Subject: Picking arm for our greenhouse trolleys

We build trolleys that run along tomato rows, and our growers can't find enough pickers. We need a six-axis collaborative robot arm with a tool that cuts a truss, keeps hold of it and lays it in a crate. We would take 2,000 a year. It is a middle-priced product, so cost matters, but not at the price of breakdowns.

The arm must carry 5 kg at its tool flange, because other tools will follow. The flange is ISO 9409-1-50-4-M6. Reach from the shoulder axis to the last wrist joint should be at least 800 mm, and every joint should turn at least 150° each way. Trusses weigh up to 1 kg, on stalks 3 to 8 mm thick, and we want one every 10 seconds. Our software steers the tool to within 5 mm of the stalk on either side. It needs our depth camera on the hand: 90 x 25 x 23 mm, with two M3 threads 45 mm apart.

The trolley gives 48 V through an 8 A slow fuse, about 200 W on average, and air at 6 bar. Its deck has four M8 threads at 440 x 160 mm. The arm's foot must also fit plates we already own: four M8 on a 148 mm circle, and two 6 mm pin positions 146.64 mm apart, on a line 10 mm off centre. Two people lift the whole thing, so plate, arm and tool together must stay under 35 kg.

People work beside it without a fence. If power fails while it stands still, the cutter may sink 50 mm at most. At power-up it must know its posture without searching moves among the plants. The air is damp and dusty, so the arm must meet IP54.

The maker is a small machine builder who assembles by hand at benches. New tooling has to pay back at this volume. A failed joint must be changeable on site with hand tools.

# The design

**What the shoulder has to hold**

Links of 408 and 376 mm and a wrist offset of 102.5 mm give a reach of 886.5 mm. At full stretch the tool face can lie 923 mm from the shoulder axis, so 5 kg there asks 5 x 9.81 x 0.923 = 45 N m. The arm's own links add about 67 N m by estimated masses. The shoulder therefore holds 112 N m before anything moves. The elbow holds about 47 N m, and the first wrist joint about 9 N m. The base joint turns about a vertical axis and only has to accelerate.

**Two joint sizes for six joints**

Six different joints would need six housing dies at 2,000 castings each. A single size needs one die, but three large modules at the wrist would add about 3 kg each, or 72 N m at the shoulder. That makes 184 N m against a rating of 125. Two sizes, three of each, give 6,000 housings a year per die and keep the wrist light.

Each module is a T. The output closes one end of the barrel, a cap the other, and the side branch joins a neighbour.

**Motor and gear round a hole**

The wires should run through the middle of each joint, where turning only twists them. A planetary gear of 100:1 needs at least two stages and leaves little room for a bore. A hat-type strain-wave gear does it in one short stage with a hollow shaft, so I use sizes 25 and 14 at 101:1.

The gear passes about 74% of the motor's torque. The large motor gives 1.7 x 101 x 0.74 = 127 N m, rated at 125, and a peak of 207. The small joint is rated at 14 N m with a peak of 34. Crossed roller bearings carry the outputs; their moment ratings must be confirmed with the supplier.

At 100°/s a 90° swing takes 0.9 s plus acceleration. Both ways make 1.8 s of the 10-second cycle; the rest is still to be timed.

**Four wires instead of seventy-eight**

With the drives in a cabinet, each joint would send out three phases, two brake leads and eight encoder leads: 78 conductors through the base joint. With a drive board in every joint, only 48 V and a CAN pair pass from board to board.

They lie loose in a stainless wire tube that turns with the output. Gripped at mid-travel, they twist 175° over 135 mm in a large joint, or 1,300° a metre. The tube also carries the output's angle to an absolute encoder at the rear. A second absolute encoder reads the motor, so the arm knows its posture when it wakes.

**Holding still without power**

A friction brake strong enough for the shoulder needs a large coil that draws several watts all day. A sprung pin that rises between the six spokes of a wheel needs only a 16 mm solenoid, with 1.5 W to hold it down.

The price is play: up to 60° at the motor, or 0.6° at the joint. At the cutter, shoulder, elbow and first wrist joint add up to 11.3 + 7.3 + 3.3 = 22 mm at full stretch. Four spokes would make it 33 mm.

A pin stops the motor dead, so the wheel sits between dry linings that slip. In the large joint 205 N on two faces at a mean radius of 17 mm, with friction 0.3, gives 2.1 N m, or about 210 N m at the output. With friction from 0.25 to 0.45 it is 175 to 315, above the load and below the gear's momentary limit of 369.

**Couplings that a spanner can reach**

Screws from inside would mean opening each module. Instead, hexagon screws stand in one face, and their heads pass keyholes in the other. A small twist catches them and a spanner tightens them from outside. Twelve M4 at 4.3 kN, with friction 0.15 at a radius of 51 mm, hold 395 N m against the clutch's 315; the fifth that is left must cover the preload's scatter, to be measured before release. A rubber band then closes the gap, and at each joint's output a cover ring lies beside it.

**Links and the foot**

The upper arm is 3 inch 6061 pipe with a 4 mm wall. At its row of screw holes, peak torque gives 207,000 / 16,200 = 13 MPa. The forearm tube sees about 16 MPa at its pin holes. Three times as much at the holes' edges makes 39 and 48 MPa, against a fatigue strength of about 97. Both are bonded to turned ends, with screws or pins as a second hold.

The elbow is a hollow bend that straight cores can't form, so it is gravity cast in A356 on a sand core.

The foot has two round 6 mm holes, to suit the existing plates. Two round pins could jam with a small error in spacing, so one is a diamond pin, which allows 0.076 mm each way.

**A cutter that keeps hold**

Blades alone would drop the truss. A bought pneumatic gripper closes two fingers, each with a blade on its upper edge and a sprung rubber pad below. The pads press with 20 N on a 3 mm stalk and 30 N on 8 mm. With friction 0.5 on two sides, 20 N holds 2 kg at rest, or 1 kg at up to 1 g; wet stalks must be tried. Of the gripper's 120 N, 90 N is left for the cut.

Open, the blade tips make a mouth of 20 mm, so an 8 mm stalk may be 6 mm off centre. Bare blades could be touched from above and from the sides, so a guard of folded 2 mm aluminium lies 3 to 5 mm over them. Its slot leaves the mouth open, and in it the cutting edges lie bare from above; fingers and pads cover the blades from below. It ends 2 mm past the cutting edges and 6 mm behind the blunt tips, as a guard that reached past the tips would strike the upper arm when the hand folds back. Bracket, shell and lid are glass-filled PBT; steel sleeves take the bolts' preload. Air hoses and the camera cable run outside in a conduit, because the wire tubes have no room for them.

**How the pieces are made**

Housings are die-cast in A380 with 0.8° of core draft and 0.5 mm of stock on the seats. Caps, cover rings and the tool's three plastic pieces are moulded. Shafts, flanges and tube ends are turned and milled. Finger blanks and blades are cut from plate and sheet, and the blade guard is cut and folded, so they need no dies.

**Assembly and repair**

Each module is built on the bench: stator, rear plate, shaft with rotor, gear, output, brake, encoders, board. There its encoder gaps are set. The arm then goes together from the base out: feed the wires, enter the keyholes, twist, tighten. The plugs in the base and the tool end go in on the way; the remaining plugs follow, then the caps, and last the tool. To change a joint, its cap and in most cases a neighbour's come off, the trunk is freed at the boards, and its couplings are undone.

**Check against the email**

- Payload 5 kg: the motors hold it at full stretch, 112 of 125 N m with its centre at the flange face; the output bearings and the motor's heat in its closed housing are still to be confirmed. In motion only 95 N m is left for acceleration, so fast moves at full stretch must be limited and tested.
- Reach: met, 886.5 mm against 800.
- Travel of 150° each way: each joint by itself has 175°. Missed on the trolley: the deck stops the upper arm soon after it passes level, and the picking tool's conduit bends too tightly near the ends of the three wrist joints. A longer wrist loop must be tried, though it may catch on plants; will the buyer accept the deck's limit?
- One 1 kg truss in 10 s, and 200 W on average: to be tested. The pace is missed while someone in reach bars the cut. Peaks of 16 A must be checked against the 8 A slow fuse's curve. The gripper is made for the 6 bar.
- Stalks of 3 to 8 mm, 5 mm off centre: the opening is met with 6 mm; cutting is to be tested.
- Camera, flange, deck and foot patterns: met, with M3 45 mm apart, four M6 on 50 mm, holes at 440 x 160 mm, and M8 on 148 mm with pins 146.64 mm apart, 10 mm off centre.
- Mass: met, 30.4 kg by estimate against 35.
- Sinking without power: to be tested. The pins' play gives about 22 mm, and the clutches can slip further as they catch the fall, the shoulder's by 112 / (210 - 112) x 11.3 = 13 mm and the other two by 47 / (210 - 47) x 7.3 + 9 / (39 - 9) x 3.3 = 3 mm, which makes 38. Four spokes would make it 57 and miss. With friction down at 0.25 the clutches hold only 175 and 32 N m and slip 20 + 4 mm, which makes 22 + 20 + 4 = 46 mm; on estimated masses that is too close to 50 to go untested.
- Posture at power-up: met, by absolute encoders; a joint's 350° lie within one turn.
- IP54: gaskets and seals close the arm; to be tested. The tool's shell is open at jaws and fittings and doesn't meet it. It holds only the gripper; does the buyer need it sealed?
- Work beside people: missed until the blades' mouth is made safe. Contact is sensed through motor current; to be tested. In the mouth, which the guard leaves open, the blades are exposed and need their own risk assessment. As a finger fits in there, a safety-rated sensor must bar the cut while anyone is in reach, which costs picking time. Whether it can tell people from leaves must be tested. The trolley's valve must vent their air at a stop.
- Joint change with hand tools: to be tested.
- Breakdowns: not shown; the life of gears, wires and blades must be worked out, then tested.
- Cost and tooling payback: not costed; both sums are due before release.

The hardest blow is a power cut at full speed. At 150°/s I estimate up to 950 MPa in a brake spoke of a four-spoked wheel, against a yield of 1,200 if the 420 steel is hardened, as its drawing must say. Six spokes add 21% to the large wheel's inertia and so 10% to the blow, which makes 1,050. Top speed is therefore a third lower, 100°/s in the large joints and 120°/s in the small ones, for about 700 MPa. It is still an estimate, so such stops belong in the first tests.

Not yet in the model below:

- Needed before release: blade sensor, longer wrist loop.

design.py (build123d, millimetres) builds the pieces and their assembly, and ends with product, the parts list, where each made piece names the folder of its shop programs. Its other words: bodies: what moves as one, the first standing still; joins: how the copies of a body hold; joints: a tree, each at 0 in the pose drawn; stops: copies that meet at the end of a range; couples: gears, screws, belts and cables; followers: pushed along until they touch; springs: their two ends; order: each copy with the way it comes from, and how far; show: about six seconds of the product at work; stands: false if it is held, hung or bolted down; mounted: what a wall, door or bench holds; yearly: how many are made in a year; spec: the ratings, loads, sizes and flows of such a product; drives: what moves each axis; tools: tool points with their payload; harnesses: wires and cables with their ends, holds and runs, cut to length. Part 1 of 4:

FILE: design.py
"""Six-axis collaborative arm, 5 kg payload, with a pneumatic tomato-truss cutter."""
import math
from collections import defaultdict
from functools import cache
from itertools import pairwise

from build123d import *


# ---------------------------------------------------------------- axes and pose
SHOULDER_HEIGHT, SHOULDER_OFFSET, ELBOW_OFFSET = 121.5, 140.5, 121.5
UPPER_ARM, FOREARM, WRIST, TOOL_FACE = 408, 376, 102.5, 94
TRAVEL = 175  # each axis, each way from the upright arm
LEAN, RISE = 26.5, 15.5  # upper arm back from plumb, forearm up from level
RATIO = 101  # 200 teeth on the fixed flexspline, 202 on the circular spline

# ---------------------------------------------------------------- shop sizes
EDGE = 0.3  # lead-in on every turned edge
STOCK = 0.5  # left on die-cast faces that are machined
CORE_DRAFT, RIB_DRAFT, CAP_DRAFT = 0.8, 1.2, 1.5
SLIP, PLAY, BOND = 0.03, 0.1, 0.1  # off the shaft: close spigots, couplings and bearing plates, bonded seats
TIGHT, RUBBER_GRIP = 0.01, 0.4  # on the diameter: k5 bearing seats, rubber in its bore
DRILL_POINT = 140
PITCH = {2: 0.4, 2.5: 0.45, 3: 0.5, 4: 0.7, 5: 0.8, 6: 1, 8: 1.25}
CLEAR = {2: 2.4, 2.5: 2.9, 3: 3.4, 4: 4.5, 5: 5.5, 6: 6.6}
SINK = 2.24  # ISO 10642 head, in thread diameters

# ---------------------------------------------------------------- what all joint modules share
RECESS, KEY_RIM = 5, 5.5  # depth of a coupling's recess, thickness of the keyhole rim in it
LOCATOR_Z, LOCATOR_TAP, LOCATOR_SPOT = 2.5, 5.5, 6  # radial M3 that clocks a coupling
RIM_SLANT, RIM_BEAD, CAP_BEAD, CAP_SKIRT = 15, 0.6, 2, 1
GASKET, GASKET_FITTED, CAP_WASHER = 3, 2.1, 0.5  # closed-cell EPDM foam under the cap, sealing washers under its screws
BAND_GRIP, RING_PLAY = 1.6, 0.5  # rubber band under, cover ring over the neck's diameter
RING_SEAT, RING_GAP = 2, 1.5  # the cover ring lies so far on the neck, and so far off the rim that turns past it
SKIRT_W, SKIRT_T, SKIRT_GRIP = 2.5, 0.9, 0.3  # the band, stretched on the neck, laps over the cover ring's skirt and grips it
LIP_SEAT, LIP_T, LIP_RISE, LIP_PRESS = 0.8, 0.85, 37, 0.3  # gap seal: its rebate, its lip's thickness and slope, how far the cover ring bends it
RIB, BOSS_RIB = 2, 7
BOSS_ANGLES = (45, 135, 225, 315)  # rear plate screws
POST_ANGLES = (60, 180, 300)
BRAKE_LEAD_ANGLE, MOTOR_HEAD_ANGLE, JOINT_HEAD_ANGLE, MOTOR_LEAD_ANGLE = 128, 155, 205, 270
WIRE_WAY, LEAD_WAY, NOTCH_ROUND = 14, 7, 3.2  # open notches for the trunk with its plug, and for the leads
TRUNK_D = 3.4  # sleeves and grommets grip the trunk's four wires
NOSE_D, NOSE_CONE, NOSE_GRIP = 6, 2, 2.5  # they grip only in a nose, which stands on a cone outside the joint
SLEEVE_RELIEF, LEAD_ROOF = 12, 1.2  # in the wrists: reliefs in the motor sleeve, and the rear plate's roof over the motor's leads
WHEEL_GAP, WHEEL_T, SPOKES, SPOKE_TIP, SPOKE_ROOT = 3.5, 2, 6, 2, 8  # brake wheel; a spoke's width at its tip and radius at its root
WASHER_T, LINING_T, CUT_PLAY = 1, 0.5, 0.3  # keyed washers, their linings on both faces of the wheel, and play in these cut bores
NUT_PITCH, NUT_RELIEF, NUT_SLOT = 0.5, 1.3, (2, 1)  # the ring nut that closes the slip clutch
PIN_CLEAR, PIN_PLAY, PIN_FOOT, PIN_BORE = 0.6, 0.08, 0.2, 3.8  # brake pin: under the wheel, in its bush before that is pressed in, over the floor; its spring's bore
PIN_STROKE = PIN_CLEAR + WHEEL_T
BUSH_WALL, BUSH_FLOOR, BUSH_SEAT, BUSH_VENT, BUSH_TIGHT = 1, 0.8, 0.5, 2, 0.04
SPRING_D, SPRING_WIRE, SPRING_COILS, SPRING_FREE, SPRING_FITTED = 3.5, 0.3, 9, 12, 6.5  # 0.8 N with the pin up, 1.5 N with it down
# The 56 ohm coil gets the full 48 V for 30 ms: 0.83 A, 900 ampere-turns, 2.4 N across the open gap. Chopped to 9 V, 1.5 W, it then holds with 7 N
SOLENOID_D, SOLENOID_H, SOLENOID_THREAD, SOLENOID_PITCH, SOLENOID_OHMS, SOLENOID_FORCE = 16, 11, 8, 0.75, 56, 2.4
ROD_D, ROD_OFFSET, ROD_CLEAR = 2, 1.5, 0.6  # its rod only bears on the pin's top, outside the middle, so that a spoke meets the pin squarely
RING_H, HEAD_W, HEAD_L, HEAD_T, HEAD_LAP = 2.5, 13, 12, 2, 4  # encoders; a head reaches so far over its ring
HEAD_HOLE, HEAD_HOLES = 2.2, ((4.5, -4), (4.5, 4))
AIR_GAP = 0.5  # between an encoder's ring and its head, set within 0.05
HEAD_SHIM, HEAD_PLAY, HEAD_ROUND = 0.5, 0.6, 1.6  # the motor encoder's head lies on a shim in a pocket
HUB_H, HUB_WALL, HUB_SCREW_Z, HUB_SCREW_ANGLES = 7, 3, 4.5, (0, 90)  # the joint encoder's hub
TAIL_TIGHT, TAIL_PLAY = 0.08, 0.04  # the wire tube's tail bush: over its hole, and its bore over the nominal size once it is pressed in
SPACER, DECK_T, BOARD_SPACER, BOARD_T, WAVE_WASHER = 13, 3, 12, 1.6, 0.6
CAP_SEAT, CAP_NOTCH = 2.5, 9  # floor under a cap screw's head, and its open notch in the crown


class Module:
    """Sizes of a joint module. Z is the joint's axis, from the output to the cap; the branch leaves along X."""

    def __init__(j, name):
        j.name = name

        def size(large, small):
            return large if name == "Large" else small

        # Outside
        j.barrel_d, j.nose_d, j.pilot_d = size(120, 77), size(118, 75), size(114, 72)
        j.nose_z, j.neck_z, j.band_z = size(-63, -43), size(-67.5, -49), size(-62, -43)
        j.crease_z, j.blend = size(-28, -20), size(6, 5)
        j.rim_z, j.top_z, j.cap_wall, j.cap_round = size(47.5, 32), size(84, 60), size(2.5, 2), size(2.8, 1.9)
        j.crown_inset, j.crown_h = size(3.5, 2.5), size(3.5, 3)
        j.branch_x = size(68.5, 48.5)
        j.face_x = j.branch_x - RECESS
        j.face_z = j.face_x - size(SHOULDER_OFFSET, WRIST)
        # Keyhole coupling and the ribs behind it
        j.bolt, j.bolt_length, j.bolts, j.bolt_r = size(4, 3), size(14, 12), size(12, 10), size(51, 31)
        j.bolt_start, j.bolt_pitch, j.twist, j.keyhole_d = 30, size(24, 30), size(10, 13), size(9, 7)
        # Two rows of screws flank the barrel, so that every thread ends blind, clear of the gear's seat and of the electronics
        j.bolt_angles = [row + j.bolt_start + k * j.bolt_pitch for row in (0, 180) for k in range(j.bolts // 2)]
        j.washer_d, j.washer_t = size(8, 6), size(0.8, 0.6)  # the twist takes the captive washer clear of the keyhole
        j.bolt_tap = size(8.8, 6.7)
        j.eye_r, j.mid_r, j.mid_rib, j.pocket_r = size(17, 11), size(44.5, 26.25), size(3, 2.4), size(55, 34)
        # An O-ring in the flange's face, between its screws and its keyholes, seals on the middle rib: 25% squeeze, 80% fill
        j.cord, j.groove_w, j.groove_depth = size(1.5, 1), size(2, 1.3), size(1.12, 0.75)
        j.o_ring_bore = math.floor(2 * j.mid_r - j.cord)
        # Strain-wave gear of size 25 or 14 on its crossed roller bearing
        j.spline_d, j.flex_d, j.race_d, j.gear_d = size(85, 50), size(63.5, 36), size(90, 54), size(110, 70)
        j.spline_z = j.face_z + size(8.5, 6.5)
        j.race_z = j.spline_z + size(12, 7)
        j.brim_z = j.race_z + size(19, 14.5)
        j.plate_z = j.brim_z + size(3.5, 2.5)
        j.seat_z = j.plate_z + size(4, 3)
        j.bulkhead_z = j.seat_z + size(7, 6)
        j.gear_r, j.gear_screw, j.gear_tap = size(51, 32), size(35, 25), size(10.5, 7.5)
        j.gear_angles = size(range(15, 360, 30), range(0, 360, 45))
        # Output flange and wire tube
        j.out_r, j.out_screw, j.out_bore = size(38.5, 22), size(25, 16), size(8, 6)
        j.out_angles = size(range(0, 360, 30), (30, 60, 120, 150, 210, 240, 300, 330))
        j.out_sink, j.hub_d = j.bolt + 0.2, size(91, 54)
        j.tube_d, j.tube_bore, j.disc_d, j.disc_t, j.disc_r = size(16, 10), size(13, 8), size(36, 26), 2, size(13.5, 9)
        j.tube_z, j.board_hole = j.face_z + 1, size(9, 8)
        j.tube_seal_d, j.tube_seal_w = size(28, 17), size(4, 3)  # in the wave generator, running on the wire tube
        # Motor, shaft and its bearings (6805 or 6802)
        j.stator_d, j.rotor_d, j.sleeve_d, j.spigot_d = size(85, 50), size(52, 29), size(92, 56), size(82, 48)
        j.shell_bore = size(112.5, 70)
        j.stack_z, j.stack_end, j.winding = -18, size(6, -2), size(7, 4)
        j.shaft_d, j.shaft_bore, j.rotor_seat, j.collar_d = size(25, 15), size(18, 11), size(28, 17.5), size(31, 21)
        j.flats, j.cam_front, j.cam_z = size(23, 13.5), j.spline_z + 1, j.race_z + 2.5
        j.ball_d, j.ball_race, j.ball_w, j.ball = size(37, 24), size(28.8, 17.9), size(7, 5), size(6805, 6802)
        j.seal_d, j.seal_w, j.boss_d = size(32, 21), size(4, 3), size(45, 31)
        j.rear_z, j.sleeve_z, j.back_z = size(14.5, 3), size(17, 5), size(24, 10)
        j.rear_d, j.boss_r, j.post_r = size(110, 68), size(51, 30), size(51, 30.5)
        j.rear_screw, j.rear_tap = size(12, 10), 6.5
        # Brake, encoders and board
        j.pin_d, j.pin_r, j.ring_d, j.lead_r, j.head_shift = size(8, 6), size(33, 24), size(44, 24), size(37.5, 21.5), size(0, 8)
        # The solenoid's closed steel case stands 4.5 or 5.5 from the joint encoder's ring
        j.coil_r, j.brake_angle, j.board_angles = j.pin_r + ROD_OFFSET, size(BRAKE_LEAD_ANGLE, 112), (size(104, 87), 233, 330)
        j.lead_way_r, j.sleeve_reliefs = size(34.5, 26.5), size((), (j.brake_angle, MOTOR_LEAD_ANGLE))  # the motor's leads rise outside the brake wheel
        j.wheel_z, j.spoke_flank = j.back_z + WHEEL_GAP, size(18, 15)
        j.spring_z, j.pin_top = j.rear_z + BUSH_FLOOR, j.wheel_z - PIN_CLEAR
        j.nut_z = j.wheel_z + WHEEL_T + LINING_T + WASHER_T
        j.nut_thread, j.nut_spigot, j.nut_d = size(22, 14), size(28, 17), size(36, 23)
        # Disc springs load dry linings of friction 0.3, so the wheel slips at 210 or 39 N m at the joint. With friction from 0.25 to 0.45
        # that is 175 to 315 or 32 to 58: over the rated torque, and under the gear's momentary 369 or 70
        j.cone_d, j.cone_bore, j.cone_t, j.cones = size(39.6, 27.7), size(25.5, 17.3), size(0.5, 0.4), size(2, 1)
        j.cone_free, j.cone_fitted, j.cone_force, j.lining_d = size(1.8, 1), size(1.4, 0.8), size(205, 58), size(42, 28)
        j.cone_z = j.wheel_z - LINING_T - WASHER_T - j.cone_fitted
        j.deck_z = j.back_z + SPACER
        j.ring_z = j.deck_z - HEAD_T - AIR_GAP - RING_H
        j.deck_top = j.deck_z + DECK_T
        j.hub_z, j.hub_spigot = j.deck_top + HEAD_T + AIR_GAP, j.tube_d + 3
        j.board_z = j.deck_top + BOARD_SPACER
        j.board_top = j.board_z + BOARD_T
        j.board_d, j.board_r, j.post = size(108, 67), size(46, 29), size(37, 28)
        j.post_top = j.deck_top + j.post
        j.way_x, j.notch_r = j.sleeve_d / 2 - 1, j.board_d / 2 - 3.5
        # Ratings. The gear passes 74% of the motor's torque; at top speed the motor makes 27 or 21 V peak between its leads
        j.motor_torque, j.motor_peak, j.amps, j.peak_amps = size(1.7, 0.3), size(2.8, 0.48), size(9, 2.5), size(15, 4)
        j.rated, j.peak, j.speed = size(125, 14), size(207, 34), size(100, 120)
        j.gear_size, j.size = size(25, 14), size


LARGE, SMALL = Module("Large"), Module("Small")

# ---------------------------------------------------------------- base
PLATE_L, PLATE_W, PLATE_T, PLATE_HOLES, PLATE_HOLE = 480, 220, 20, (440, 160), 9
BASE_D, BASE_FLANGE, BASE_H, BASE_BORE, BASE_RING_BORE = 172, 20, 42, 90, 84
BASE_BOLT_R, BASE_HOLE, DOWEL_D, DOWEL_SPAN, DOWEL_OFFSET, DOWEL_DEPTH = 74, 8.5, 6, 146.64, 10, 10
DOWEL_L, DOWEL_SUNK = 12, 6  # both pins under the base, and how deep they sit in the plate
DIAMOND_D, DIAMOND_LAND, DIAMOND_FLANK, DIAMOND_LEAD = 5.96, 1.5, 30, 0.8  # the diamond pin's head, its two lands, its flanks' angle, its lead-in
DIAMOND_SHANK, DIAMOND_TIGHT = 4, 0.02  # its r6 shank, pressed into an H7 hole until the head seats
BASE_SEAT_D, BASE_SEAT_Z, BASE_TAP, BASE_TURN = 113, 35, 8, 90
BASE_FACE = SHOULDER_HEIGHT + LARGE.face_z
BASE_SCREW_ANGLES = [BASE_TURN + (a + b) / 2 for a, b in pairwise(LARGE.bolt_angles + [LARGE.bolt_start + 360])]  # midway between the coupling's screws
LUG_W, LUG_H, LUG_X = 34, 37, 85  # block that carries the supply socket
SOCKET_Z, SOCKET_THREAD, SOCKET_PITCH, SOCKET_TAP, SOCKET_DEPTH = 19, 20, 1.5, 12, 45
SOCKET_NECK, SOCKET_RING, SOCKET_KNURL = (26, 5), (31, 16), 8  # diameter and end of the socket's neck and ring; length of its knurled fields
FLOOR_D, FLOOR_T, FLOOR_SINK, FLOOR_SCREW_R = 88, 3, 4.4, 37  # bottom cover
FLOOR_GASKET, FLOOR_FITTED, FLOOR_GASKET_D = 1.5, 1, 83.5  # its foam gasket, in a recess
WEB_Z, WEB_BORE, EARTH_AT = 9, 56, (0, -35)

# ---------------------------------------------------------------- upper arm, elbow, forearm
UPPER_D, UPPER_WALL, UPPER_SEAT, UPPER_HOLE = 88.9, 4, 87.9, 6.2  # 3 inch pipe
COLLAR_H, COLLAR_GAP, COLLAR_BAND, COLLAR_FLOOR, COLLAR_BORE = 35.5, 10, 11.5, 13, 80
COLLAR_FLARE = ((59, 17), (56, 25.5), (48, COLLAR_H))  # radius and height along its arc
COLLAR_SCREWS, COLLAR_SCREW_Z = 6, 26
UPPER_LENGTH = UPPER_ARM - 2 * (LARGE.face_x + COLLAR_FLOOR)
ELBOW_X, ELBOW_Z = 65.5, -ELBOW_OFFSET - LARGE.face_z  # the elbow's two coupling faces
ELBOW_WALL, ELBOW_FLANGE, ELBOW_MOUTHS, CORE_PRINT = 4.5, 12, (84, 52), 50
# X and Z along the inside and the outside of the elbow's bend
ELBOW_THROAT = [(LARGE.nose_d / 2, ELBOW_Z - RECESS), (ELBOW_X + RECESS, -SMALL.nose_d / 2)]
ELBOW_BACK = [(-LARGE.nose_d / 2, ELBOW_Z - RECESS), (-42, 0), (-1, 31), (38, 37.5), (ELBOW_X + RECESS, SMALL.nose_d / 2)]
FORE_WALL, FORE_SEAT, ADAPTER_GAP, FORE_BAND, ADAPTER_H = 5, 68, 8.5, 9, 33.5
ADAPTER_BORES, ADAPTER_FLOOR, ADAPTER_NECK = (46, 61), 15, 10
FORE_PIN, FORE_PIN_LENGTH, FORE_PIN_Z, FORE_PIN_ANGLES = 4, 8, 22, (70, 180, 290)  # flush pins, spaced to fit one way
FORE_LENGTH = FOREARM - ELBOW_X - SMALL.face_x - 2 * ADAPTER_GAP

# ---------------------------------------------------------------- tool end: Z from the tool face, ISO 9409-1-50-4-M6
SPIGOT_D, SPIGOT_H, CENTRE_D, TOOL_BOLT_R, TOOL_DEPTH = 63, 6, 31.5, 25, 6
TOOL_MATE = -TOOL_FACE - SMALL.face_z
TOOL_SEAM, TOOL_SEAT, TOOL_PILOT, TOOL_FRONT_D, TOOL_RING_BORE = -30.5, -28.5, 69, 73, 46
TOOL_ROOM, TOOL_FLOOR, TOOL_SCREWS, TOOL_RING_TAP, TOOL_TAP = 55, -11, 12, 6.5, 5.5
TOOL_BOLT_TAP = TOOL_DEPTH + 1.5 * PITCH[6]  # the tap's lead runs on below the full thread
IO_Z, IO_THREAD, IO_PITCH, IO_FLAT, IO_TOP, IO_CAP_D = -23.5, 8, 0.5, 36.5, 49, 10
TOOL_BOARD_D, TOOL_SPACER, TOOL_BOARD_R, TOOL_BOARD_ANGLES = 52, 4, 21.5, (70, 180, 290)
TOOL_SOCKETS = {"J1": (-13, 8.5), "J2": (-15.5, -7.4), "J3": (13, 0)}  # power, CAN, tool leads

# ---------------------------------------------------------------- picking tool: Z along the tool, X up
TOOL_WALL, TOOL_DRAFT = 2.5, 0.75  # of the three mouldings
LIMITER_D, LIMITER_HOLE = 8, 8.2  # steel sleeves that take the tool bolts' preload
BRACKET_T, MAST_W, MAST_H, MAST_TOP, PANEL_W, PANEL_X, PANEL_Z = 13.5, 40, 128, 164, 56, (80, 95), 6
CONDUIT_X, SLOT_Y, SLOT_SPAN, TIE_SLOT = 54, 10, 10, (3, 14)  # the conduit ends behind the mast, where no link passes closer than the mast itself
PANEL_RIBS, PANEL_POCKET = (104, 123, 142, 161), (1, 7)  # ribs between the pockets in both edges of the panel; their depth and width
PEG_X, PEG_D, PEG_HOLE = -16, 4, 4.2  # the shell fits the bracket one way only
CAMERA_X, CAMERA, CAMERA_HOLES, SHELF_Z = 114, (25, 90, 23), 45, 30
SHELL_W, SHELL_END, SHELL_ROUND, LID_T, LID_PILOT = 56, 145, 2.7, 3, 1.7
SHELL_LOW, SHELL_MID, SHELL_HIGH, SHELL_RAMP = -29, 27, 42, (93, 103)
CHEEK_T, CHEEK_X, CHEEK_Z, CHIN_X, CHIN_Z = 0.7, 11, 83, 0, 136  # raised fields on both sides, above and below the jaws
LID_SCREWS = [(x, side * (SHELL_W / 2 - SHELL_ROUND)) for x in (SHELL_LOW + SHELL_ROUND, SHELL_HIGH - SHELL_ROUND) for side in (1, -1)]
GRIPPER_X, GRIPPER, GRIPPER_HOLES = -10, (30, 40, 56), (24, 28)
PORT_HOLE, PORTS = 10, ((1, 7, 112), (1, -7, 112), (-1, 0, 115))  # side, y, z: open, close, purge
JAW, JAW_STROKE, GRIP_GAP = (14, 4, 24), 6, 19  # the gap lies between the shut fingers
# Each ribbed pad rides on a sprung shoe: 20 N on a 3 mm stalk, 30 N on one of 8 mm, which leaves 90 N for the cut
SHOE, PAD_T, PAD_RIBS, PAD_RIB, PAD_TRAVEL = (26, 11, 3), 2, 4, (2, 0.8, 0.7), 4  # a rib's root, crest and height
GUIDE_D, GUIDE_HOLE, GUIDE_SPAN = 4, 4.2, 17  # two shoulder screws guide the shoe and keep its spring loaded
PAD_SPRING_D, PAD_WIRE, PAD_COILS, PAD_FREE, PAD_FITTED, PAD_POCKET = 8, 0.9, 4, 15, 11, 8.4
FINGER_T, FINGER_ROOT, FINGER_H, FINGER_L, FINGER_LIFT, FINGER_HOLES, FINGER_TAPER = 8, 22, 12, 63, 4, (4.5, 12.5), (17, 31)
BLADE_W, BLADE_T, BLADE_Z, BLADE_HOLES, BLADE_HOLE, BLADE_BEVEL = 18, 1.4, 47, 26, 2.2, 25
BLADE_HEEL, BLADE_TOE, FLARE_L, FLARE = -16, 11, 8, 30  # the blade's rear and the end of its edge; beyond it blunt tips and the pads' noses open to a 20 mm mouth
BLADE_LAP, BLADE_GAP, BLADE_RAKE = 1, 0.05, 3  # the raked edges cross from heel to toe, and there pass each other by so much
TONGUE_W, TONGUE_L = 5, 7.5  # tongues at the heels still lap by 4 with the jaws open, so that the edges can't butt
SHIM_T = BLADE_T + BLADE_GAP
FINGER_DOWEL, FINGER_DOWEL_L, FINGER_DOWELS = 2, 8, ((-4.5, 4.5), (4.5, 14.5))  # two dowels fix each finger on its jaw
BLADE_REACH = (BLADE_LAP + GRIP_GAP + FINGER_T) / 2
GUARD_T, GUARD_X, GUARD_TOP, GUARD_SLOT = 2, 2, 34, (21, 20)  # blade guard: sheet, underside over the blades, top of its foot on the lid, width of its slot and depth to the middle of its round end
GUARD_SCREWS, GUARD_BOSS = [(x, side * 19) for x in (11, 29) for side in (1, -1)], (5, 6)  # its screws, and the bosses behind the lid that take them
CONDUIT_D, TIE_W, TIE_T, TIE_PLACES = 27, 4.8, 1.2, ((270, 20), (299, 26))  # along the forearm, and degrees up from its side

UP = (Align.CENTER, Align.CENTER, Align.MIN)
DOWN = (Align.CENTER, Align.CENTER, Align.MAX)
CUT = Mode.SUBTRACT


# ================================================================ sketches and features that pieces share
def tan(degrees):
    return math.tan(math.radians(degrees))


def polar(r, degrees, *z):
    return (r * math.cos(math.radians(degrees)), r * math.sin(math.radians(degrees)), *z)


def spaced(count, start=0):
    return [start + k * 360 / count for k in range(count)]


def circle_of(r, angles, z, down=False):
    """Places on a bolt circle; their Z points out of the face."""
    return [Rot(0, 0, a) * Pos(r, 0, z) * Rot(180 * down, 0, 0) for a in angles]


def radial(r, angle, z):
    """A place on a round wall, its Z pointing outward."""
    return Rot(0, 0, angle) * Pos(r, 0, z) * Rot(0, 90, 0)


def stepped(z, *steps, bore=False, edge=EDGE):
    """Radius and height along a turned face that starts at z; each step is a diameter and the height where it ends."""
    way, points = -1 if bore else 1, []
    for k, (d, end) in enumerate(steps):
        r = d / 2
        before, after = (not 0 <= i < len(steps) or way * (d - steps[i][0]) > 2 * edge for i in (k - 1, k + 1))
        points += [(r - way * edge, z), (r, z + edge)] if before and edge else [(r, z)]
        points += [(r, end - edge), (r - way * edge, end)] if after and edge else [(r, end)]
        z = end
    return points


def section(outside, inside=None):
    """Half the section of a round piece."""
    inside = inside or [(0, outside[0][1]), (0, outside[-1][1])]
    return Face(Wire.make_polygon([(r, 0, z) for r, z in outside + inside[::-1]]))


def ring_section(bore, d, z0, z1):
    return section([(d / 2, z0), (d / 2, z1)], [(bore / 2, z0), (bore / 2, z1)])


def drill_depth(d, depth):
    """Depth at full diameter of the drilled hole under a thread of that depth."""
    return depth + 1.6 * PITCH[d]


def drilled(d, depth):
    """A hole below Z0 with the drill's point."""
    return Solid.revolve(section([(d / 2, 0), (d / 2, -depth)], [(0, 0), (0, -depth - d / 2 / tan(DRILL_POINT / 2))]), 360, Axis.Z)


def tapped(d, depth):
    """A blind thread below Z0."""
    return drilled(d - PITCH[d], drill_depth(d, depth)) + Solid.make_cylinder(d / 2, depth, Plane.XY.offset(-depth))


def countersunk(d, depth):
    """A hole below Z0 for a countersunk screw."""
    head, hole = SINK * d / 2, CLEAR[d] / 2
    return Solid.revolve(section([(head, 0), (hole, hole - head), (hole, -depth)]), 360, Axis.Z)


def keyholes(j, z):
    """A hexagon head passes the round end; a twist brings its shank to the end of the slot."""
    with BuildSketch(Plane.XY.offset(z)) as sketch:
        for angle in j.bolt_angles:
            SlotArc(Edge.make_circle(j.bolt_r, start_angle=angle, end_angle=angle + j.twist), CLEAR[j.bolt])
        with Locations([polar(j.bolt_r, angle + j.twist) for angle in j.bolt_angles]):
            Circle(j.keyhole_d / 2)
    return sketch.sketch


def recess_profile(j):
    """The recess of a coupling's screw side, from its floor at Z0, and the faced rim round it."""
    r = j.pilot_d / 2
    return [(r, 0), (r, RECESS - EDGE), (r + EDGE, RECESS), (r + 3, RECESS), (r + 3, RECESS + 3)]


def locator_seat(j):
    return radial(j.nose_d / 2 - 0.2, 0, LOCATOR_Z)


def cut_screw_face(j, place, through=0):
    """The screw side of a coupling: recess, ring of threads, and the locating screw's hole."""
    revolve(place * section(recess_profile(j)), Axis(place), mode=CUT)
    with Locations([place * at for at in circle_of(j.bolt_r, j.bolt_angles, 0)]):
        add(tapped(j.bolt, through or j.bolt_tap), mode=CUT)
    with Locations(place * locator_seat(j)):
        Cylinder(LOCATOR_SPOT / 2, 8, align=UP, mode=CUT)
        Cylinder(CLEAR[3] / 2, 3, align=DOWN, mode=CUT)


def cut_keyhole_rim(j, z):
    """The keyhole side of a coupling, with the locating screw's thread."""
    extrude(keyholes(j, z), KEY_RIM, dir=(0, 0, 1), mode=CUT)
    with Locations(radial(j.pilot_d / 2, 0, z + LOCATOR_Z)):
        add(tapped(3, LOCATOR_TAP), mode=CUT)


def notches(ways, z):
    """Notches in a disc's edge: angle, radius of the floor, width."""
    with BuildSketch(Plane.XY.offset(z)) as sketch:
        for angle, r, width in ways:
            with Locations(Rot(0, 0, angle) * Pos(r + 15, 0)):
                RectangleRounded(30, width, NOTCH_ROUND)
    return sketch.sketch


def rim_plane(j, rise=0):
    return Plane((0, 0, j.rim_z + rise), (1, 0, tan(RIM_SLANT)), (-tan(RIM_SLANT), 0, 1))


def rim_face(j, r, rise):
    """Where a cylinder about the axis meets the slanted rim, that much above it."""
    return rim_plane(j, rise) * Face(Wire([Edge.make_ellipse(r / math.cos(math.radians(RIM_SLANT)), r)]))


def branch_face(j):
    """A coupling's place: Z out of the screw side, X toward the locating screw."""
    return Plane((j.face_x, 0, 0), (0, 0, 1), (1, 0, 0)).location


# ================================================================ joint module: made pieces
@cache
def nose_step(j):
    """What the nose is thinner than the barrel, up to the saddle-shaped crease."""
    r, ramp, shift = j.barrel_d / 2, 0.4, 1.5

    def oval(z):
        return Pos(shift, 0, z) * Face(Wire([Edge.make_ellipse(r + ramp * (z - j.nose_z), r + ramp * (z - j.crease_z))]))

    with BuildPart() as step:
        revolve(ring_section(j.nose_d, j.barrel_d + 0.4, j.neck_z - 2, j.crease_z + 2), Axis.Z)
        loft([oval(j.neck_z - 3), oval(j.crease_z + 3)], ruled=True, mode=CUT)
    return step.part


@cache
def housing_skin(j):
    r, step = j.barrel_d / 2, nose_step(j)
    with BuildPart() as skin:
        Cylinder(r, 4 * r, rotation=(0, 0, 180))
        with Locations(Plane((0, 0, 0), (0, 0, -1), (1, 0, 0)).location):
            Cylinder(j.nose_d / 2, j.branch_x + STOCK, align=UP)
        fillet([e for e in skin.edges() if e.geom_type not in (GeomType.LINE, GeomType.CIRCLE)], j.blend)
        split(bisect_by=Plane.XY.offset(j.neck_z - STOCK), keep=Keep.TOP)
        add(step, mode=CUT)
        loft([rim_face(j, r - 0.3, -5), rim_face(j, r + RIM_BEAD, -2.5), rim_face(j, r + RIM_BEAD, 1)], ruled=True)
        split(bisect_by=rim_plane(j), keep=Keep.BOTTOM)
    return skin.part


@cache
def front_room(j):
    """The cast bores for gear and stator."""
    slope, mouth, seat = tan(CORE_DRAFT), j.neck_z - STOCK, j.seat_z - STOCK
    profile = []
    for d, z0, z1 in ((j.gear_d, mouth, seat), (j.stator_d, seat, j.stack_end - STOCK), (j.spigot_d, j.stack_end - STOCK, j.sleeve_z + STOCK)):
        profile += [(d / 2 - EDGE, z0), (d / 2 - EDGE - slope * (z1 - z0), z1)]
    with BuildPart() as room:
        revolve(section(profile), Axis.Z)
    return room.part


@cache
def rear_room(j):
    """The room for the electronics, and the wire way between motor sleeve and shell."""
    slope, top, end = tan(CORE_DRAFT), j.sleeve_z + STOCK, j.top_z
    outline = section([(j.sleeve_d / 2, top), (j.sleeve_d / 2 + slope * (top - j.bulkhead_z), j.bulkhead_z),
                       (j.shell_bore / 2, j.bulkhead_z), (j.shell_bore / 2 + slope * (end - j.bulkhead_z), end)])
    with BuildPart() as room:
        revolve(Rot(0, 0, 180) * outline.fillet_2d(1.2, outline.vertices().group_by(Axis.Z)[0]), Axis.Z)
        height = top - j.bulkhead_z + 1
        with BuildSketch(Plane.XY.offset(j.bulkhead_z - 1)):
            with Locations(circle_of(j.boss_r, BOSS_ANGLES, 0)):
                Rectangle(18, BOSS_RIB + 2 * slope * height)
        extrude(amount=height, taper=CORE_DRAFT, mode=CUT)
    return room.part


@cache
def branch_room(j):
    """Two rings of pockets between ribs, and the wire window that opens from the middle toward the cap."""
    face, shell = Plane(branch_face(j)).offset(STOCK), j.barrel_d / 2 - EDGE
    with BuildSketch(face) as window:
        Circle(j.mid_r - j.mid_rib / 2)
        Polygon((RIB, 0), Vector(polar(j.nose_d, -30)) + (RIB, 0), Vector(polar(j.nose_d, 30)) + (RIB, 0), align=None, mode=Mode.INTERSECT)
        Circle(j.eye_r)
        fillet([v for v in window.vertices() if abs(v.Y) > 1], 2)
    with BuildSketch(face) as inner:
        Circle(j.mid_r - j.mid_rib / 2)
        Circle(j.eye_r + RIB, mode=CUT)
        Polygon((0, 0), polar(j.nose_d, -30), polar(j.nose_d, 30), align=None, mode=CUT)
        with PolarLocations(j.mid_r / 2, 12):
            Rectangle(j.mid_r, RIB, mode=CUT)
        fillet(inner.vertices(), 1.5)
    with BuildSketch(face) as outer:
        Circle(j.pocket_r)
        Circle(j.mid_r + j.mid_rib / 2, mode=CUT)
        Rectangle(j.nose_d, RIB, mode=CUT)
        with Locations(circle_of(j.bolt_r, j.bolt_angles, 0)):
            Rectangle(j.bolt_r, j.bolt + 3, mode=CUT)
        fillet(outer.vertices(), 2)
    behind = rear_room(j)
    with BuildPart() as opening:
        extrude(window.sketch, j.face_x - j.sleeve_d / 2, dir=(-1, 0, 0), taper=RIB_DRAFT)
        add(behind, mode=CUT)
    with BuildPart() as room:
        for pocket in [*inner.sketch.faces(), *outer.sketch.faces()]:
            extrude(pocket if pocket.normal_at().X < 0 else -pocket, 0.6 * j.face_x, taper=RIB_DRAFT)
        Cylinder(shell, 4 * shell, rotation=(0, 0, 180), mode=CUT)
        add(opening.solids().sort_by(Axis.X)[-1])
        with Locations(face.location):
            Cone(j.pilot_d / 2 - STOCK - EDGE, j.pilot_d / 2 - STOCK, RECESS, align=UP)
    return room.part


@cache
def housing_casting(j):
    skin, rooms = housing_skin(j), (front_room(j), branch_room(j), rear_room(j))
    with BuildPart() as casting:
        add(skin)
        for room in rooms:
            add(room, mode=CUT)
    return casting.part


def housing_bore(j):
    return stepped(j.neck_z, (j.gear_d, j.seat_z), (j.stator_d, j.stack_end), (j.spigot_d, j.sleeve_z + 2), bore=True)


def sleeve_reliefs(j):
    return circle_of(j.spigot_d / 2, j.sleeve_reliefs, j.rear_z - 0.5)


def housing(j):
    casting = housing_casting(j)
    with BuildPart() as part:
        add(casting)
        # Neck for ring and band, seats for gear, stator and rear plate
        revolve(ring_section(j.pilot_d, j.barrel_d + j.size(16, 8), j.neck_z, j.band_z), Axis.Z, mode=CUT)
        revolve(section([(j.barrel_d, j.neck_z - 1), (j.barrel_d, j.neck_z)] + housing_bore(j)), Axis.Z, mode=CUT)
        revolve(ring_section(0, j.rear_d + 1, j.sleeve_z, j.sleeve_z + 1), Axis.Z, mode=CUT)
        with Locations(circle_of(j.gear_r, j.gear_angles, j.seat_z, down=True)):
            add(tapped(j.bolt, j.gear_tap), mode=CUT)
        with Locations(circle_of(j.boss_r, BOSS_ANGLES, j.sleeve_z)):
            add(tapped(3, j.rear_tap), mode=CUT)
        cut_screw_face(j, branch_face(j))
        # Room for the brake's bush and for the motor's leads
        for place in sleeve_reliefs(j):
            with Locations(place):
                Cylinder(SLEEVE_RELIEF / 2, j.sleeve_z - place.position.Z, align=UP, mode=CUT)
    return part.part


def cap_body(j, wall):
    """The cup's outside with its shoulder and raised crown, or with a wall its inside, from well below the rim."""
    low, top = j.rim_z - j.barrel_d / 4, j.top_z - wall
    side = [(j.barrel_d / 2 - 0.5 - wall + tan(CAP_DRAFT) * (j.rim_z - z), z) for z in (low, top - j.crown_h, top)]
    corners = [side[1], *((r - j.crown_inset, z) for r, z in side[1:])]
    outline = section([side[0], *corners])
    for (r, z), radius in zip(corners, (0.4, j.cap_round, 0.4) if wall else (j.cap_round, 0.4, j.cap_round)):
        outline = outline.fillet_2d(radius, outline.vertices().sort_by_distance((r, 0, z))[:1])
    with BuildPart() as body:
        revolve(outline, Axis.Z)
    return body.part


@cache
def cap_skin(j):
    r, cup = j.barrel_d / 2, cap_body(j, 0)
    with BuildPart() as skin:
        add(cup)
        bead = ((CAP_BEAD + 0.1, -2), (CAP_BEAD - 0.1, 3), (CAP_BEAD - 0.8, 4.5), (-1.5, 6))
        loft([rim_face(j, r + out, rise) for out, rise in bead], ruled=True)
        split(bisect_by=rim_plane(j, -CAP_SKIRT), keep=Keep.TOP)
        with BuildSketch(Plane.XY.offset(j.post_top + CAP_SEAT)):
            with Locations(circle_of(j.post_r + 5, POST_ANGLES, 0)):
                SlotCenterToCenter(10, CAP_NOTCH)
        extrude(amount=j.top_z - j.post_top, taper=-2 * CAP_DRAFT, mode=CUT)
        with Locations(circle_of(j.post_r, POST_ANGLES, j.post_top + CAP_SEAT)):
            Cylinder(CLEAR[3] / 2, CAP_SEAT, align=DOWN, mode=CUT)
    return skin.part


@cache
def cap_room(j):
    r, cup = j.barrel_d / 2 + RIM_BEAD + 0.2, cap_body(j, j.cap_wall)
    with BuildPart() as room:
        add(cup)
        # Screw bosses, joined to the wall
        with BuildSketch(Plane.XY.offset(j.top_z).rotated((180, 0, 0))):
            with Locations(circle_of(j.post_r + 5, POST_ANGLES, 0)):
                SlotCenterToCenter(10, CAP_NOTCH + 2 * j.cap_wall)
        extrude(amount=j.top_z - j.post_top, taper=CAP_DRAFT, mode=CUT)
        # Rebate for the gasket and the housing's bead
        loft([rim_face(j, r + 0.1, -2), rim_face(j, r, GASKET_FITTED)], ruled=True)
        split(bisect_by=rim_plane(j, -CAP_SKIRT), keep=Keep.TOP)
    return room.part


def cap(j):
    skin, room = cap_skin(j), cap_room(j)
    with BuildPart() as part:
        add(skin)
        add(room, mode=CUT)
    return part.part


def gasket_radii(j):
    """Half axes of the cap gasket's outer and inner edge."""
    return [(r / math.cos(math.radians(RIM_SLANT)), r) for r in (j.barrel_d / 2 + 0.2, j.barrel_d / 2 - 3)]


def gasket(j):
    outer, inner = gasket_radii(j)
    with BuildPart() as part:
        with BuildSketch():
            Ellipse(*outer)
            Ellipse(*inner, mode=CUT)
        extrude(amount=GASKET)
    return part.part


def plain_ring(bore, d, z0, z1):
    with BuildPart() as part:
        revolve(ring_section(bore, d, z0, z1), Axis.Z)
    return part.part


def ring_width(j):
    return j.neck_z + RING_SEAT - (j.face_z + RECESS + RING_GAP)


def skirt_d(j):
    return j.pilot_d + RING_PLAY + 2 * SKIRT_T


def cover_ring(j):
    """Covers the spanner gap, shut in between the gap seal's lip and the band. With the band lifted, it slides back along the housing's neck."""
    bore, skirt, r, width = (j.pilot_d + RING_PLAY) / 2, skirt_d(j) / 2, j.nose_d / 2 + 0.3, ring_width(j)
    with BuildPart() as part:
        revolve(section([(r, 0), (r - 0.05, width - SKIRT_W), (skirt + 0.05, width - SKIRT_W), (skirt, width)], [(bore + 0.1, 0), (bore, width)]), Axis.Z)
    return part.part


def joint_band(j):
    """Grips the neck behind the cover ring, from Z0, and the ring's skirt."""
    width = j.band_z - j.neck_z - RING_SEAT
    bore = stepped(-SKIRT_W, (skirt_d(j) - BAND_GRIP - SKIRT_GRIP, 0), (j.pilot_d - BAND_GRIP, width), bore=True, edge=0)
    with BuildPart() as part:
        revolve(section(stepped(-SKIRT_W, (j.nose_d + 0.6, width), edge=0), bore), Axis.Z)
    return part.part


def gap_seal_profiles(j):
    """From the rebate's floor: the foot, and the lip that leans out over the coupling's rim."""
    r, top = (j.pilot_d - PLAY) / 2, RECESS + RING_GAP + LIP_PRESS - (KEY_RIM - LIP_SEAT)
    bore, foot = r - LIP_SEAT - RUBBER_GRIP / 2, r - RUBBER_GRIP / 2
    tip, (out, down) = r - LIP_SEAT + (top - LIP_T) / tan(LIP_RISE), polar(LIP_T, 90 - LIP_RISE)
    heel = top - down - (tip + out - foot) * tan(LIP_RISE)
    return [(foot, 0), (foot, heel), (tip + out, top - down)], [(bore, 0), (bore, LIP_T), (r - LIP_SEAT, LIP_T), (tip, top)]


def gap_seal(j):
    """Too slender to hold by stretch, it is bonded into the flange's rebate with rubber adhesive. Its greased lip runs on the cover ring's end."""
    with BuildPart() as part:
        revolve(section(*gap_seal_profiles(j)), Axis.Z)
    return part.part


def band(j, width):
    return plain_ring(j.pilot_d - BAND_GRIP, j.nose_d + 0.2, 0, width)


def flange_profiles(j):
    rim, end, r = j.face_z + KEY_RIM, j.spline_z + 2, (j.pilot_d - PLAY) / 2
    outside = stepped(j.face_z, (2 * r, rim), (j.hub_d, end))
    rebate = [(r, rim - LIP_SEAT), (r - LIP_SEAT, rim - LIP_SEAT), (r - LIP_SEAT, rim)]
    return (outside[:2] + rebate + outside[4:],
            stepped(j.face_z, (j.disc_d, j.face_z + j.disc_t), (j.tube_d + 3.5, j.spline_z), (j.spline_d, end), bore=True))


def flange(j):
    with BuildPart() as part:
        revolve(section(*flange_profiles(j)), Axis.Z)
        revolve(ring_section(2 * j.mid_r - j.groove_w, 2 * j.mid_r + j.groove_w, j.face_z, j.face_z + j.groove_depth), Axis.Z, mode=CUT)
        cut_keyhole_rim(j, j.face_z)
        with Locations(circle_of(j.out_r, j.out_angles, j.face_z, down=True)):
            CounterBoreHole(CLEAR[j.bolt] / 2, j.out_bore / 2, j.out_sink)
        with Locations(circle_of(j.disc_r, spaced(4), j.face_z)):
            Hole(2.5 / 2)
    return part.part


def disc_profiles(j):
    end = j.face_z + 6.5
    return (stepped(j.face_z, (j.disc_d - SLIP, j.face_z + j.disc_t), (j.tube_d + 3, end)),
            stepped(j.face_z, (j.tube_bore, j.tube_z), (j.tube_d, end), bore=True))


def tube_disc(j):
    with BuildPart() as part:
        revolve(section(*disc_profiles(j)), Axis.Z)
        with Locations(circle_of(j.disc_r, spaced(4), j.face_z, down=True)):
            add(countersunk(2.5, j.disc_t), mode=CUT)
    return part.part


def tube_profiles(j):
    end = j.hub_z + HUB_H
    return stepped(j.tube_z, (j.tube_d - 0.04, end)), stepped(j.tube_z, (j.tube_bore, end), bore=True)


def wire_tube(j):
    """Turns with the output, carries its angle to the rear, and keeps the wires off the motor shaft."""
    with BuildPart() as part:
        revolve(section(*tube_profiles(j)), Axis.Z)
    return part.part


def hub_profiles(j):
    return stepped(0, (j.hub_spigot - 0.04, RING_H), (j.tube_d + 2 * HUB_WALL, HUB_H)), stepped(0, (j.tube_d, HUB_H), bore=True)


def hub_screws(j):
    return [radial(j.tube_d / 2 + HUB_WALL, angle, HUB_SCREW_Z) for angle in HUB_SCREW_ANGLES]


def encoder_hub(j):
    """Carries the joint encoder's ring against a shoulder. It can slide 1 mm each way on the wire tube: the ring is pushed
    onto a feeler gauge that lies on the head, and two set screws lock it there."""
    with BuildPart() as part:
        revolve(Rot(0, 0, 180) * section(*hub_profiles(j)), Axis.Z)
        with Locations(hub_screws(j)):
            Cylinder(2.5 / 2, 2 * HUB_WALL + 2, mode=CUT)
    return part.part


def shaft_profiles(j):
    start, end, seat = j.cam_front + j.tube_seal_w + 0.5, j.ring_z + RING_H, j.rotor_seat - 0.04
    body = stepped(start, (j.shaft_d + TIGHT, j.seat_z), (seat, j.stack_end), (j.collar_d, j.stack_end + 3), (seat, j.rear_z),
                   (j.shaft_d + TIGHT, j.rear_z + j.ball_w), (j.shaft_d - 0.04, j.nut_z))
    tail = [(body[-2][0], j.nut_z), (j.nut_thread / 2, j.nut_z), *stepped(j.nut_z, (j.nut_thread, end))[-2:]]
    return body[:-2] + tail, stepped(start, (j.shaft_bore, end), bore=True)


def relief_d(j):
    return j.nut_thread - 1.6 * NUT_PITCH


def shaft(j):
    with BuildPart() as part:
        revolve(section(*shaft_profiles(j)), Axis.Z)
        revolve(ring_section(relief_d(j), j.collar_d, j.nut_z, j.nut_z + NUT_RELIEF), Axis.Z, mode=CUT)
        # Flats drive the wave generator and the brake's friction washers
        for z, way in ((j.cam_z, -20), (j.cone_z, 20)):
            with BuildSketch(Plane.XY.offset(z)):
                with GridLocations(0, j.flats + 4, 1, 2):
                    Rectangle(j.shaft_d, 4)
            extrude(amount=way, mode=CUT)
    return part.part


def flatted_bore(j, z, play):
    with BuildSketch(Plane.XY.offset(z)) as sketch:
        Circle((j.shaft_d + play) / 2)
        Rectangle(2 * j.shaft_d, j.flats + play, mode=Mode.INTERSECT)
    return sketch.sketch


def seal_z(j):
    return j.seat_z - j.ball_w - 1 - j.seal_w


def front_plate_profiles(j):
    start = seal_z(j) - 1.5
    return (stepped(start, (j.boss_d, j.plate_z), (j.gear_d - PLAY, j.seat_z)),
            stepped(start, (j.shaft_d + 2, seal_z(j)), (j.seal_d, j.seat_z - j.ball_w), (j.ball_d + SLIP, j.seat_z), bore=True))


def front_plate(j):
    """The turning wave generator centres it as the screws are drawn up. Its bearing is bonded in and takes the gear's thrust both ways."""
    with BuildPart() as part:
        revolve(section(*front_plate_profiles(j)), Axis.Z)
        with Locations(circle_of(j.gear_r, j.gear_angles, j.seat_z)):
            Hole(CLEAR[j.bolt] / 2)
    return part.part


def rear_plate_profiles(j):
    return (stepped(j.rear_z, (j.spigot_d - PLAY, j.sleeve_z), (j.rear_d, j.back_z)),
            stepped(j.rear_z, (j.ball_d, j.rear_z + j.ball_w + WAVE_WASHER), (j.ball_d - 4, j.back_z), bore=True))


def rear_plate_ways(j):
    """Each notch and its depth from the spigot's face. In the wrists the motor's leads first run outward under a roof."""
    through = j.back_z - j.rear_z
    channel = j.size([], [((MOTOR_LEAD_ANGLE, j.lead_r - 3, LEAD_WAY), through - LEAD_ROOF)])
    return [((0, j.way_x, WIRE_WAY), through), *channel, ((MOTOR_LEAD_ANGLE, j.lead_way_r, LEAD_WAY), through)]


def rear_plate(j):
    with BuildPart() as part:
        revolve(section(*rear_plate_profiles(j)), Axis.Z)
        for notch, depth in rear_plate_ways(j):
            extrude(notches([notch], j.rear_z), depth, mode=CUT)
        with Locations(circle_of(j.boss_r, BOSS_ANGLES, j.back_z)):
            Hole(CLEAR[3] / 2)
        with Locations(circle_of(j.post_r, POST_ANGLES, j.back_z)):
            Hole(3 / 2)
        with Locations(polar(j.pin_r, j.brake_angle, j.back_z)):
            Hole(j.pin_d / 2 + BUSH_WALL)
    return part.part

def brake_wheel(j):
    """The pin stops a spoke, which is tapered to bear the blow at full speed; the shaft then runs down against the linings."""
    tip = j.coil_r - ROD_D / 2 - ROD_CLEAR
    with BuildPart() as part:
        with BuildSketch() as star:
            with PolarLocations(tip / 2, SPOKES):
                Trapezoid(SPOKE_TIP + 2 * tip * tan(j.spoke_flank), tip, 90 - j.spoke_flank, rotation=-90)
            Circle(j.lining_d / 2)
            fillet([v for v in star.vertices() if math.hypot(v.X, v.Y) < tip - 1], SPOKE_ROOT)
            Circle(tip, mode=Mode.INTERSECT)
        extrude(amount=WHEEL_T)
        Hole((j.shaft_d + CUT_PLAY) / 2)
    return part.part


def friction_washer(j):
    with BuildPart() as part:
        Cylinder(j.lining_d / 2, WASHER_T, align=UP)
        extrude(flatted_bore(j, 0, CUT_PLAY), WASHER_T, mode=CUT)
    return part.part


def lining(j):
    return plain_ring(j.shaft_d + 1, j.lining_d, 0, LINING_T)


def nut_profiles(j):
    end = j.ring_z + RING_H
    return (stepped(j.nut_z, (j.nut_d, j.ring_z), (j.nut_spigot - 0.04, end)), stepped(j.nut_z, (j.nut_thread, end), bore=True, edge=0))


def clutch_nut(j):
    """Screwed home on the shaft's shoulder, it loads the clutch and sets the air gap of the motor encoder's ring, which it carries."""
    with BuildPart() as part:
        revolve(section(*nut_profiles(j)), Axis.Z)
        with Locations((0, 0, j.ring_z + RING_H)):
            Box(NUT_SLOT[0], j.nut_d, NUT_SLOT[1], align=DOWN, mode=CUT)
    return part.part


def spring_seat_profiles(j):
    """The small disc spring is wider than its shaft, and is centred by a step."""
    start, steps = j.rear_z + j.ball_w, [(j.cone_bore + j.size(3, 1.5), j.cone_z)] + j.size([], [(j.cone_bore - PLAY, j.cone_z + j.cone_t)])
    return stepped(start, *steps, edge=0), stepped(start, (j.shaft_d + PLAY, steps[-1][1]), bore=True)


def spring_seat(j):
    """It is the clutch's shim: lengths in steps of 0.05 about this one are picked to set the slip torque."""
    with BuildPart() as part:
        revolve(section(*spring_seat_profiles(j)), Axis.Z)
    return part.part


def bush_profiles(j):
    d = j.pin_d + 2 * BUSH_WALL
    return (stepped(j.rear_z, (d + BUSH_TIGHT, j.back_z))[:2] + [((d + BUSH_TIGHT) / 2, j.back_z), *stepped(j.back_z, (d + 1, j.pin_top), edge=0)],
            stepped(j.rear_z, (BUSH_VENT, j.spring_z), (PIN_BORE, j.spring_z + BUSH_SEAT), (j.pin_d, j.pin_top - EDGE), bore=True, edge=0)
            + [(j.pin_d / 2 + EDGE, j.pin_top)])


def brake_bush(j):
    """The pin's only guide. It reaches up to the wheel, and its vented floor centres the spring."""
    with BuildPart() as part:
        revolve(section(*bush_profiles(j)), Axis.Z)
    return part.part


def pin_profiles(j):
    foot, seat = j.spring_z + BUSH_SEAT + PIN_FOOT, j.spring_z + SPRING_FITTED
    return (stepped(foot, (j.pin_d - PIN_PLAY, j.pin_top)),
            stepped(foot, (PIN_BORE, seat), bore=True)[:2] + [(PIN_BORE / 2, seat), (0, seat), (0, j.pin_top)])


def brake_pin(j):
    """Its spring lifts it between the brake wheel's spokes when the solenoid lets go. The motor backs the spoke off before it is pushed down."""
    with BuildPart() as part:
        revolve(section(*pin_profiles(j)), Axis.Z)
    return part.part


def make_brake_spring():
    return plain_ring(SPRING_D - 2 * SPRING_WIRE, SPRING_D, 0, SPRING_FITTED)


def deck_ways(j):
    return [(0, j.way_x, WIRE_WAY), (MOTOR_LEAD_ANGLE, j.lead_way_r + j.size(3, 1), LEAD_WAY), (MOTOR_HEAD_ANGLE, j.notch_r - 3, LEAD_WAY)]


def head_places(j):
    """The motor encoder's head under the encoder plate, and the joint encoder's on top."""
    return (circle_of(j.ring_d / 2, [MOTOR_HEAD_ANGLE + j.head_shift], j.deck_z, down=True)[0], circle_of(j.ring_d / 2, [JOINT_HEAD_ANGLE], j.deck_top)[0])


def deck_threads(j):
    """Diameter and place of the encoder plate's threads."""
    heads = [tuple((place * Pos(x, y)).position)[:2] for place in head_places(j) for x, y in HEAD_HOLES]
    return [(2, at) for at in heads] + [(2.5, polar(j.board_r, a)) for a in j.board_angles] + [(SOLENOID_THREAD, polar(j.coil_r, j.brake_angle))]


def deck_outline(j):
    with BuildSketch() as sketch:
        Circle(j.rear_d / 2 + 0.5)
        add(notches(deck_ways(j), 0), mode=CUT)
    return sketch.sketch


def head_pocket(j, inset=0):
    """The motor encoder head's seat in the encoder plate's underside."""
    with BuildSketch() as sketch:
        with Locations(circle_of(j.ring_d / 2 + HEAD_L / 2 - HEAD_LAP, [MOTOR_HEAD_ANGLE + j.head_shift], 0)):
            RectangleRounded(HEAD_L + 2 * (HEAD_PLAY - inset), HEAD_W + 2 * (HEAD_PLAY - inset), max(HEAD_ROUND - inset, 0.1))
    return sketch.sketch


def make_head_shim():
    """Picked from 0.1 to 0.9, in steps of 0.1, by the ring's measured depth below the spacers' tops."""
    return head_plate(HEAD_SHIM)


def encoder_plate(j):
    outline, pocket = deck_outline(j), head_pocket(j)
    with BuildPart() as part:
        extrude(outline, DECK_T)
        extrude(pocket, HEAD_SHIM, mode=CUT)
        Hole(j.tube_d / 2 + 1)
        with Locations(circle_of(j.post_r, POST_ANGLES, 0)):
            Hole(CLEAR[3] / 2)
        for d, at in deck_threads(j):
            with Locations(at):
                Hole(d / 2)
    return part.part


def board_ways(j):
    leads = (BRAKE_LEAD_ANGLE, MOTOR_HEAD_ANGLE, JOINT_HEAD_ANGLE, MOTOR_LEAD_ANGLE)
    return [(0, j.way_x, WIRE_WAY + 8)] + [(a, j.post_r - 4, 8) for a in POST_ANGLES] + [(a, j.notch_r, LEAD_WAY) for a in leads]


def board_sockets(j):
    """Where the connectors stand: power and CAN by the branch and by the wire tube, motor, brake, motor encoder, joint encoder."""
    return {"J1": (j.way_x - 12, -3.3), "J3": (j.way_x - 6, 6.5), "J2": (0, j.size(14, 11.5)), "J4": (j.size(-15, -11.5), -1.5),
            "J5": (0, j.size(9, 4.4) - j.notch_r), "J6": polar(j.notch_r - 4, BRAKE_LEAD_ANGLE),
            "J7": polar(j.notch_r - 4.5, MOTOR_HEAD_ANGLE), "J8": polar(j.notch_r - 4, JOINT_HEAD_ANGLE - j.size(0, 6))}


def drive_board(j):
    ways = notches(board_ways(j), 0)
    with BuildPart() as part:
        with BuildSketch():
            Circle(j.board_d / 2)
            Circle(j.board_hole / 2, mode=CUT)
            add(ways, mode=CUT)
            with Locations(circle_of(j.board_r, j.board_angles, 0)):
                Circle(2.7 / 2, mode=CUT)
        extrude(amount=BOARD_T)
    return part.part


def make_large_housing():
    return housing(LARGE)


def make_small_housing():
    return housing(SMALL)


def make_large_cap():
    return cap(LARGE)


def make_small_cap():
    return cap(SMALL)


def make_large_gasket():
    return gasket(LARGE)


def make_small_gasket():
    return gasket(SMALL)


def make_large_cover_ring():
    return cover_ring(LARGE)


def make_small_cover_ring():
    return cover_ring(SMALL)


def make_large_band():
    return joint_band(LARGE)


def make_small_band():
    return joint_band(SMALL)


def make_large_gap_seal():
    return gap_seal(LARGE)


def make_small_gap_seal():
    return gap_seal(SMALL)


def make_large_flange():
    return flange(LARGE)


def make_small_flange():
    return flange(SMALL)


def make_large_tube_disc():
    return tube_disc(LARGE)


def make_small_tube_disc():
    return tube_disc(SMALL)


def make_large_wire_tube():
    return wire_tube(LARGE)


def make_small_wire_tube():
    return wire_tube(SMALL)


def make_large_shaft():
    return shaft(LARGE)


def make_small_shaft():
    return shaft(SMALL)


def make_large_front_plate():
    return front_plate(LARGE)


def make_small_front_plate():
    return front_plate(SMALL)


def make_large_rear_plate():
    return rear_plate(LARGE)


def make_small_rear_plate():
    return rear_plate(SMALL)


def make_large_brake_wheel():
    return brake_wheel(LARGE)


def make_small_brake_wheel():
    return brake_wheel(SMALL)


def make_large_friction_washer():
    return friction_washer(LARGE)


def make_small_friction_washer():
    return friction_washer(SMALL)


def make_large_lining():
    return lining(LARGE)


def make_small_lining():
    return lining(SMALL)


def make_large_clutch_nut():
    return clutch_nut(LARGE)


def make_small_clutch_nut():
    return clutch_nut(SMALL)


def make_large_brake_bush():
    return brake_bush(LARGE)


def make_small_brake_bush():
    return brake_bush(SMALL)


def make_large_brake_pin():
    return brake_pin(LARGE)


def make_small_brake_pin():
    return brake_pin(SMALL)


def make_large_encoder_hub():
    return encoder_hub(LARGE)


def make_small_encoder_hub():
    return encoder_hub(SMALL)


def make_large_spring_seat():
    return spring_seat(LARGE)


def make_small_spring_seat():
    return spring_seat(SMALL)


def make_large_encoder_plate():
    return encoder_plate(LARGE)


def make_small_encoder_plate():
    return encoder_plate(SMALL)


def make_large_drive_board():
    return drive_board(LARGE)


def make_small_drive_board():
    return drive_board(SMALL)


# ================================================================ base, links and tool end
BASE_PLACE = Pos(0, 0, BASE_FACE) * Rot(0, 0, BASE_TURN)
SOCKET_PLACE = radial(LUG_X, 180, SOCKET_Z)
DOWELS = [(-DOWEL_OFFSET, side * DOWEL_SPAN / 2) for side in (1, -1)]
PLATE_PIN_HOLES = list(zip(DOWELS, (DOWEL_D, DIAMOND_SHANK)))


def make_mounting_plate():
    with BuildPart() as part:
        Box(PLATE_L, PLATE_W, PLATE_T, align=DOWN)
        with Locations(circle_of(BASE_BOLT_R, spaced(4, 45), 0)):
            Hole(8 / 2)
        for at, d in PLATE_PIN_HOLES:
            with Locations(at):
                Hole(d / 2)
        with GridLocations(*PLATE_HOLES, 2, 2):
            Hole(PLATE_HOLE / 2)
    return part.part


def base_outline():
    """The base above its flange: the drum, and the lug that carries the supply socket."""
    with BuildSketch() as sketch:
        Circle(LARGE.nose_d / 2)
        Rectangle(BASE_D, LUG_W, align=(Align.MAX, Align.CENTER))
        fillet([v for v in sketch.vertices() if -LUG_X < v.X < 0], 9)
    return sketch.sketch


def base_bore():
    return stepped(0, (FLOOR_D + 0.6, FLOOR_SINK - FLOOR_FITTED), (FLOOR_GASKET_D + 0.5, FLOOR_SINK), (WEB_BORE, WEB_Z),
                   (BASE_BORE, BASE_SEAT_Z), (BASE_SEAT_D, BASE_H), bore=True)


def make_base():
    outline = base_outline()
    with BuildPart() as part:
        extrude(outline, LUG_H)
        Cylinder(BASE_D / 2, BASE_H, align=UP, mode=Mode.INTERSECT)
        Cylinder(BASE_D / 2, BASE_FLANGE, align=UP)
        Cylinder(LARGE.nose_d / 2, BASE_H, align=UP)
        revolve(section(base_bore()), Axis.Z, mode=CUT)
        with Locations(circle_of(BASE_BOLT_R, spaced(4, 45), BASE_FLANGE)):
            Hole(BASE_HOLE / 2)
        with Locations([Pos(*at) * Rot(180, 0, 0) for at in DOWELS]):
            Cylinder(DOWEL_D / 2, DOWEL_DEPTH, align=DOWN, mode=CUT)
            add(drilled(DOWEL_D - 0.2, DOWEL_DEPTH + 1), mode=CUT)
        with Locations(circle_of(LARGE.bolt_r, BASE_SCREW_ANGLES, BASE_SEAT_Z)):
            add(tapped(4, BASE_TAP), mode=CUT)
        with Locations(circle_of(FLOOR_SCREW_R, spaced(4, 45), 0)):
            Hole(3 / 2)
        with Locations(EARTH_AT):
            Hole(4 / 2)
        with Locations(SOCKET_PLACE):
            Box(2 * BASE_H, 2 * LUG_W, 5, align=UP, mode=CUT)
            Cylinder(SOCKET_THREAD / 2, SOCKET_TAP, align=DOWN, mode=CUT)
            Cylinder((SOCKET_THREAD - SOCKET_PITCH) / 2, SOCKET_DEPTH, align=DOWN, mode=CUT)
    return part.part


def base_ring_profiles():
    top = BASE_FACE + RECESS
    return (stepped(BASE_SEAT_Z, (BASE_SEAT_D - PLAY, BASE_H + 0.1), (LARGE.nose_d, top)),
            stepped(BASE_SEAT_Z, (BASE_RING_BORE, BASE_FACE), (LARGE.pilot_d, top), bore=True))
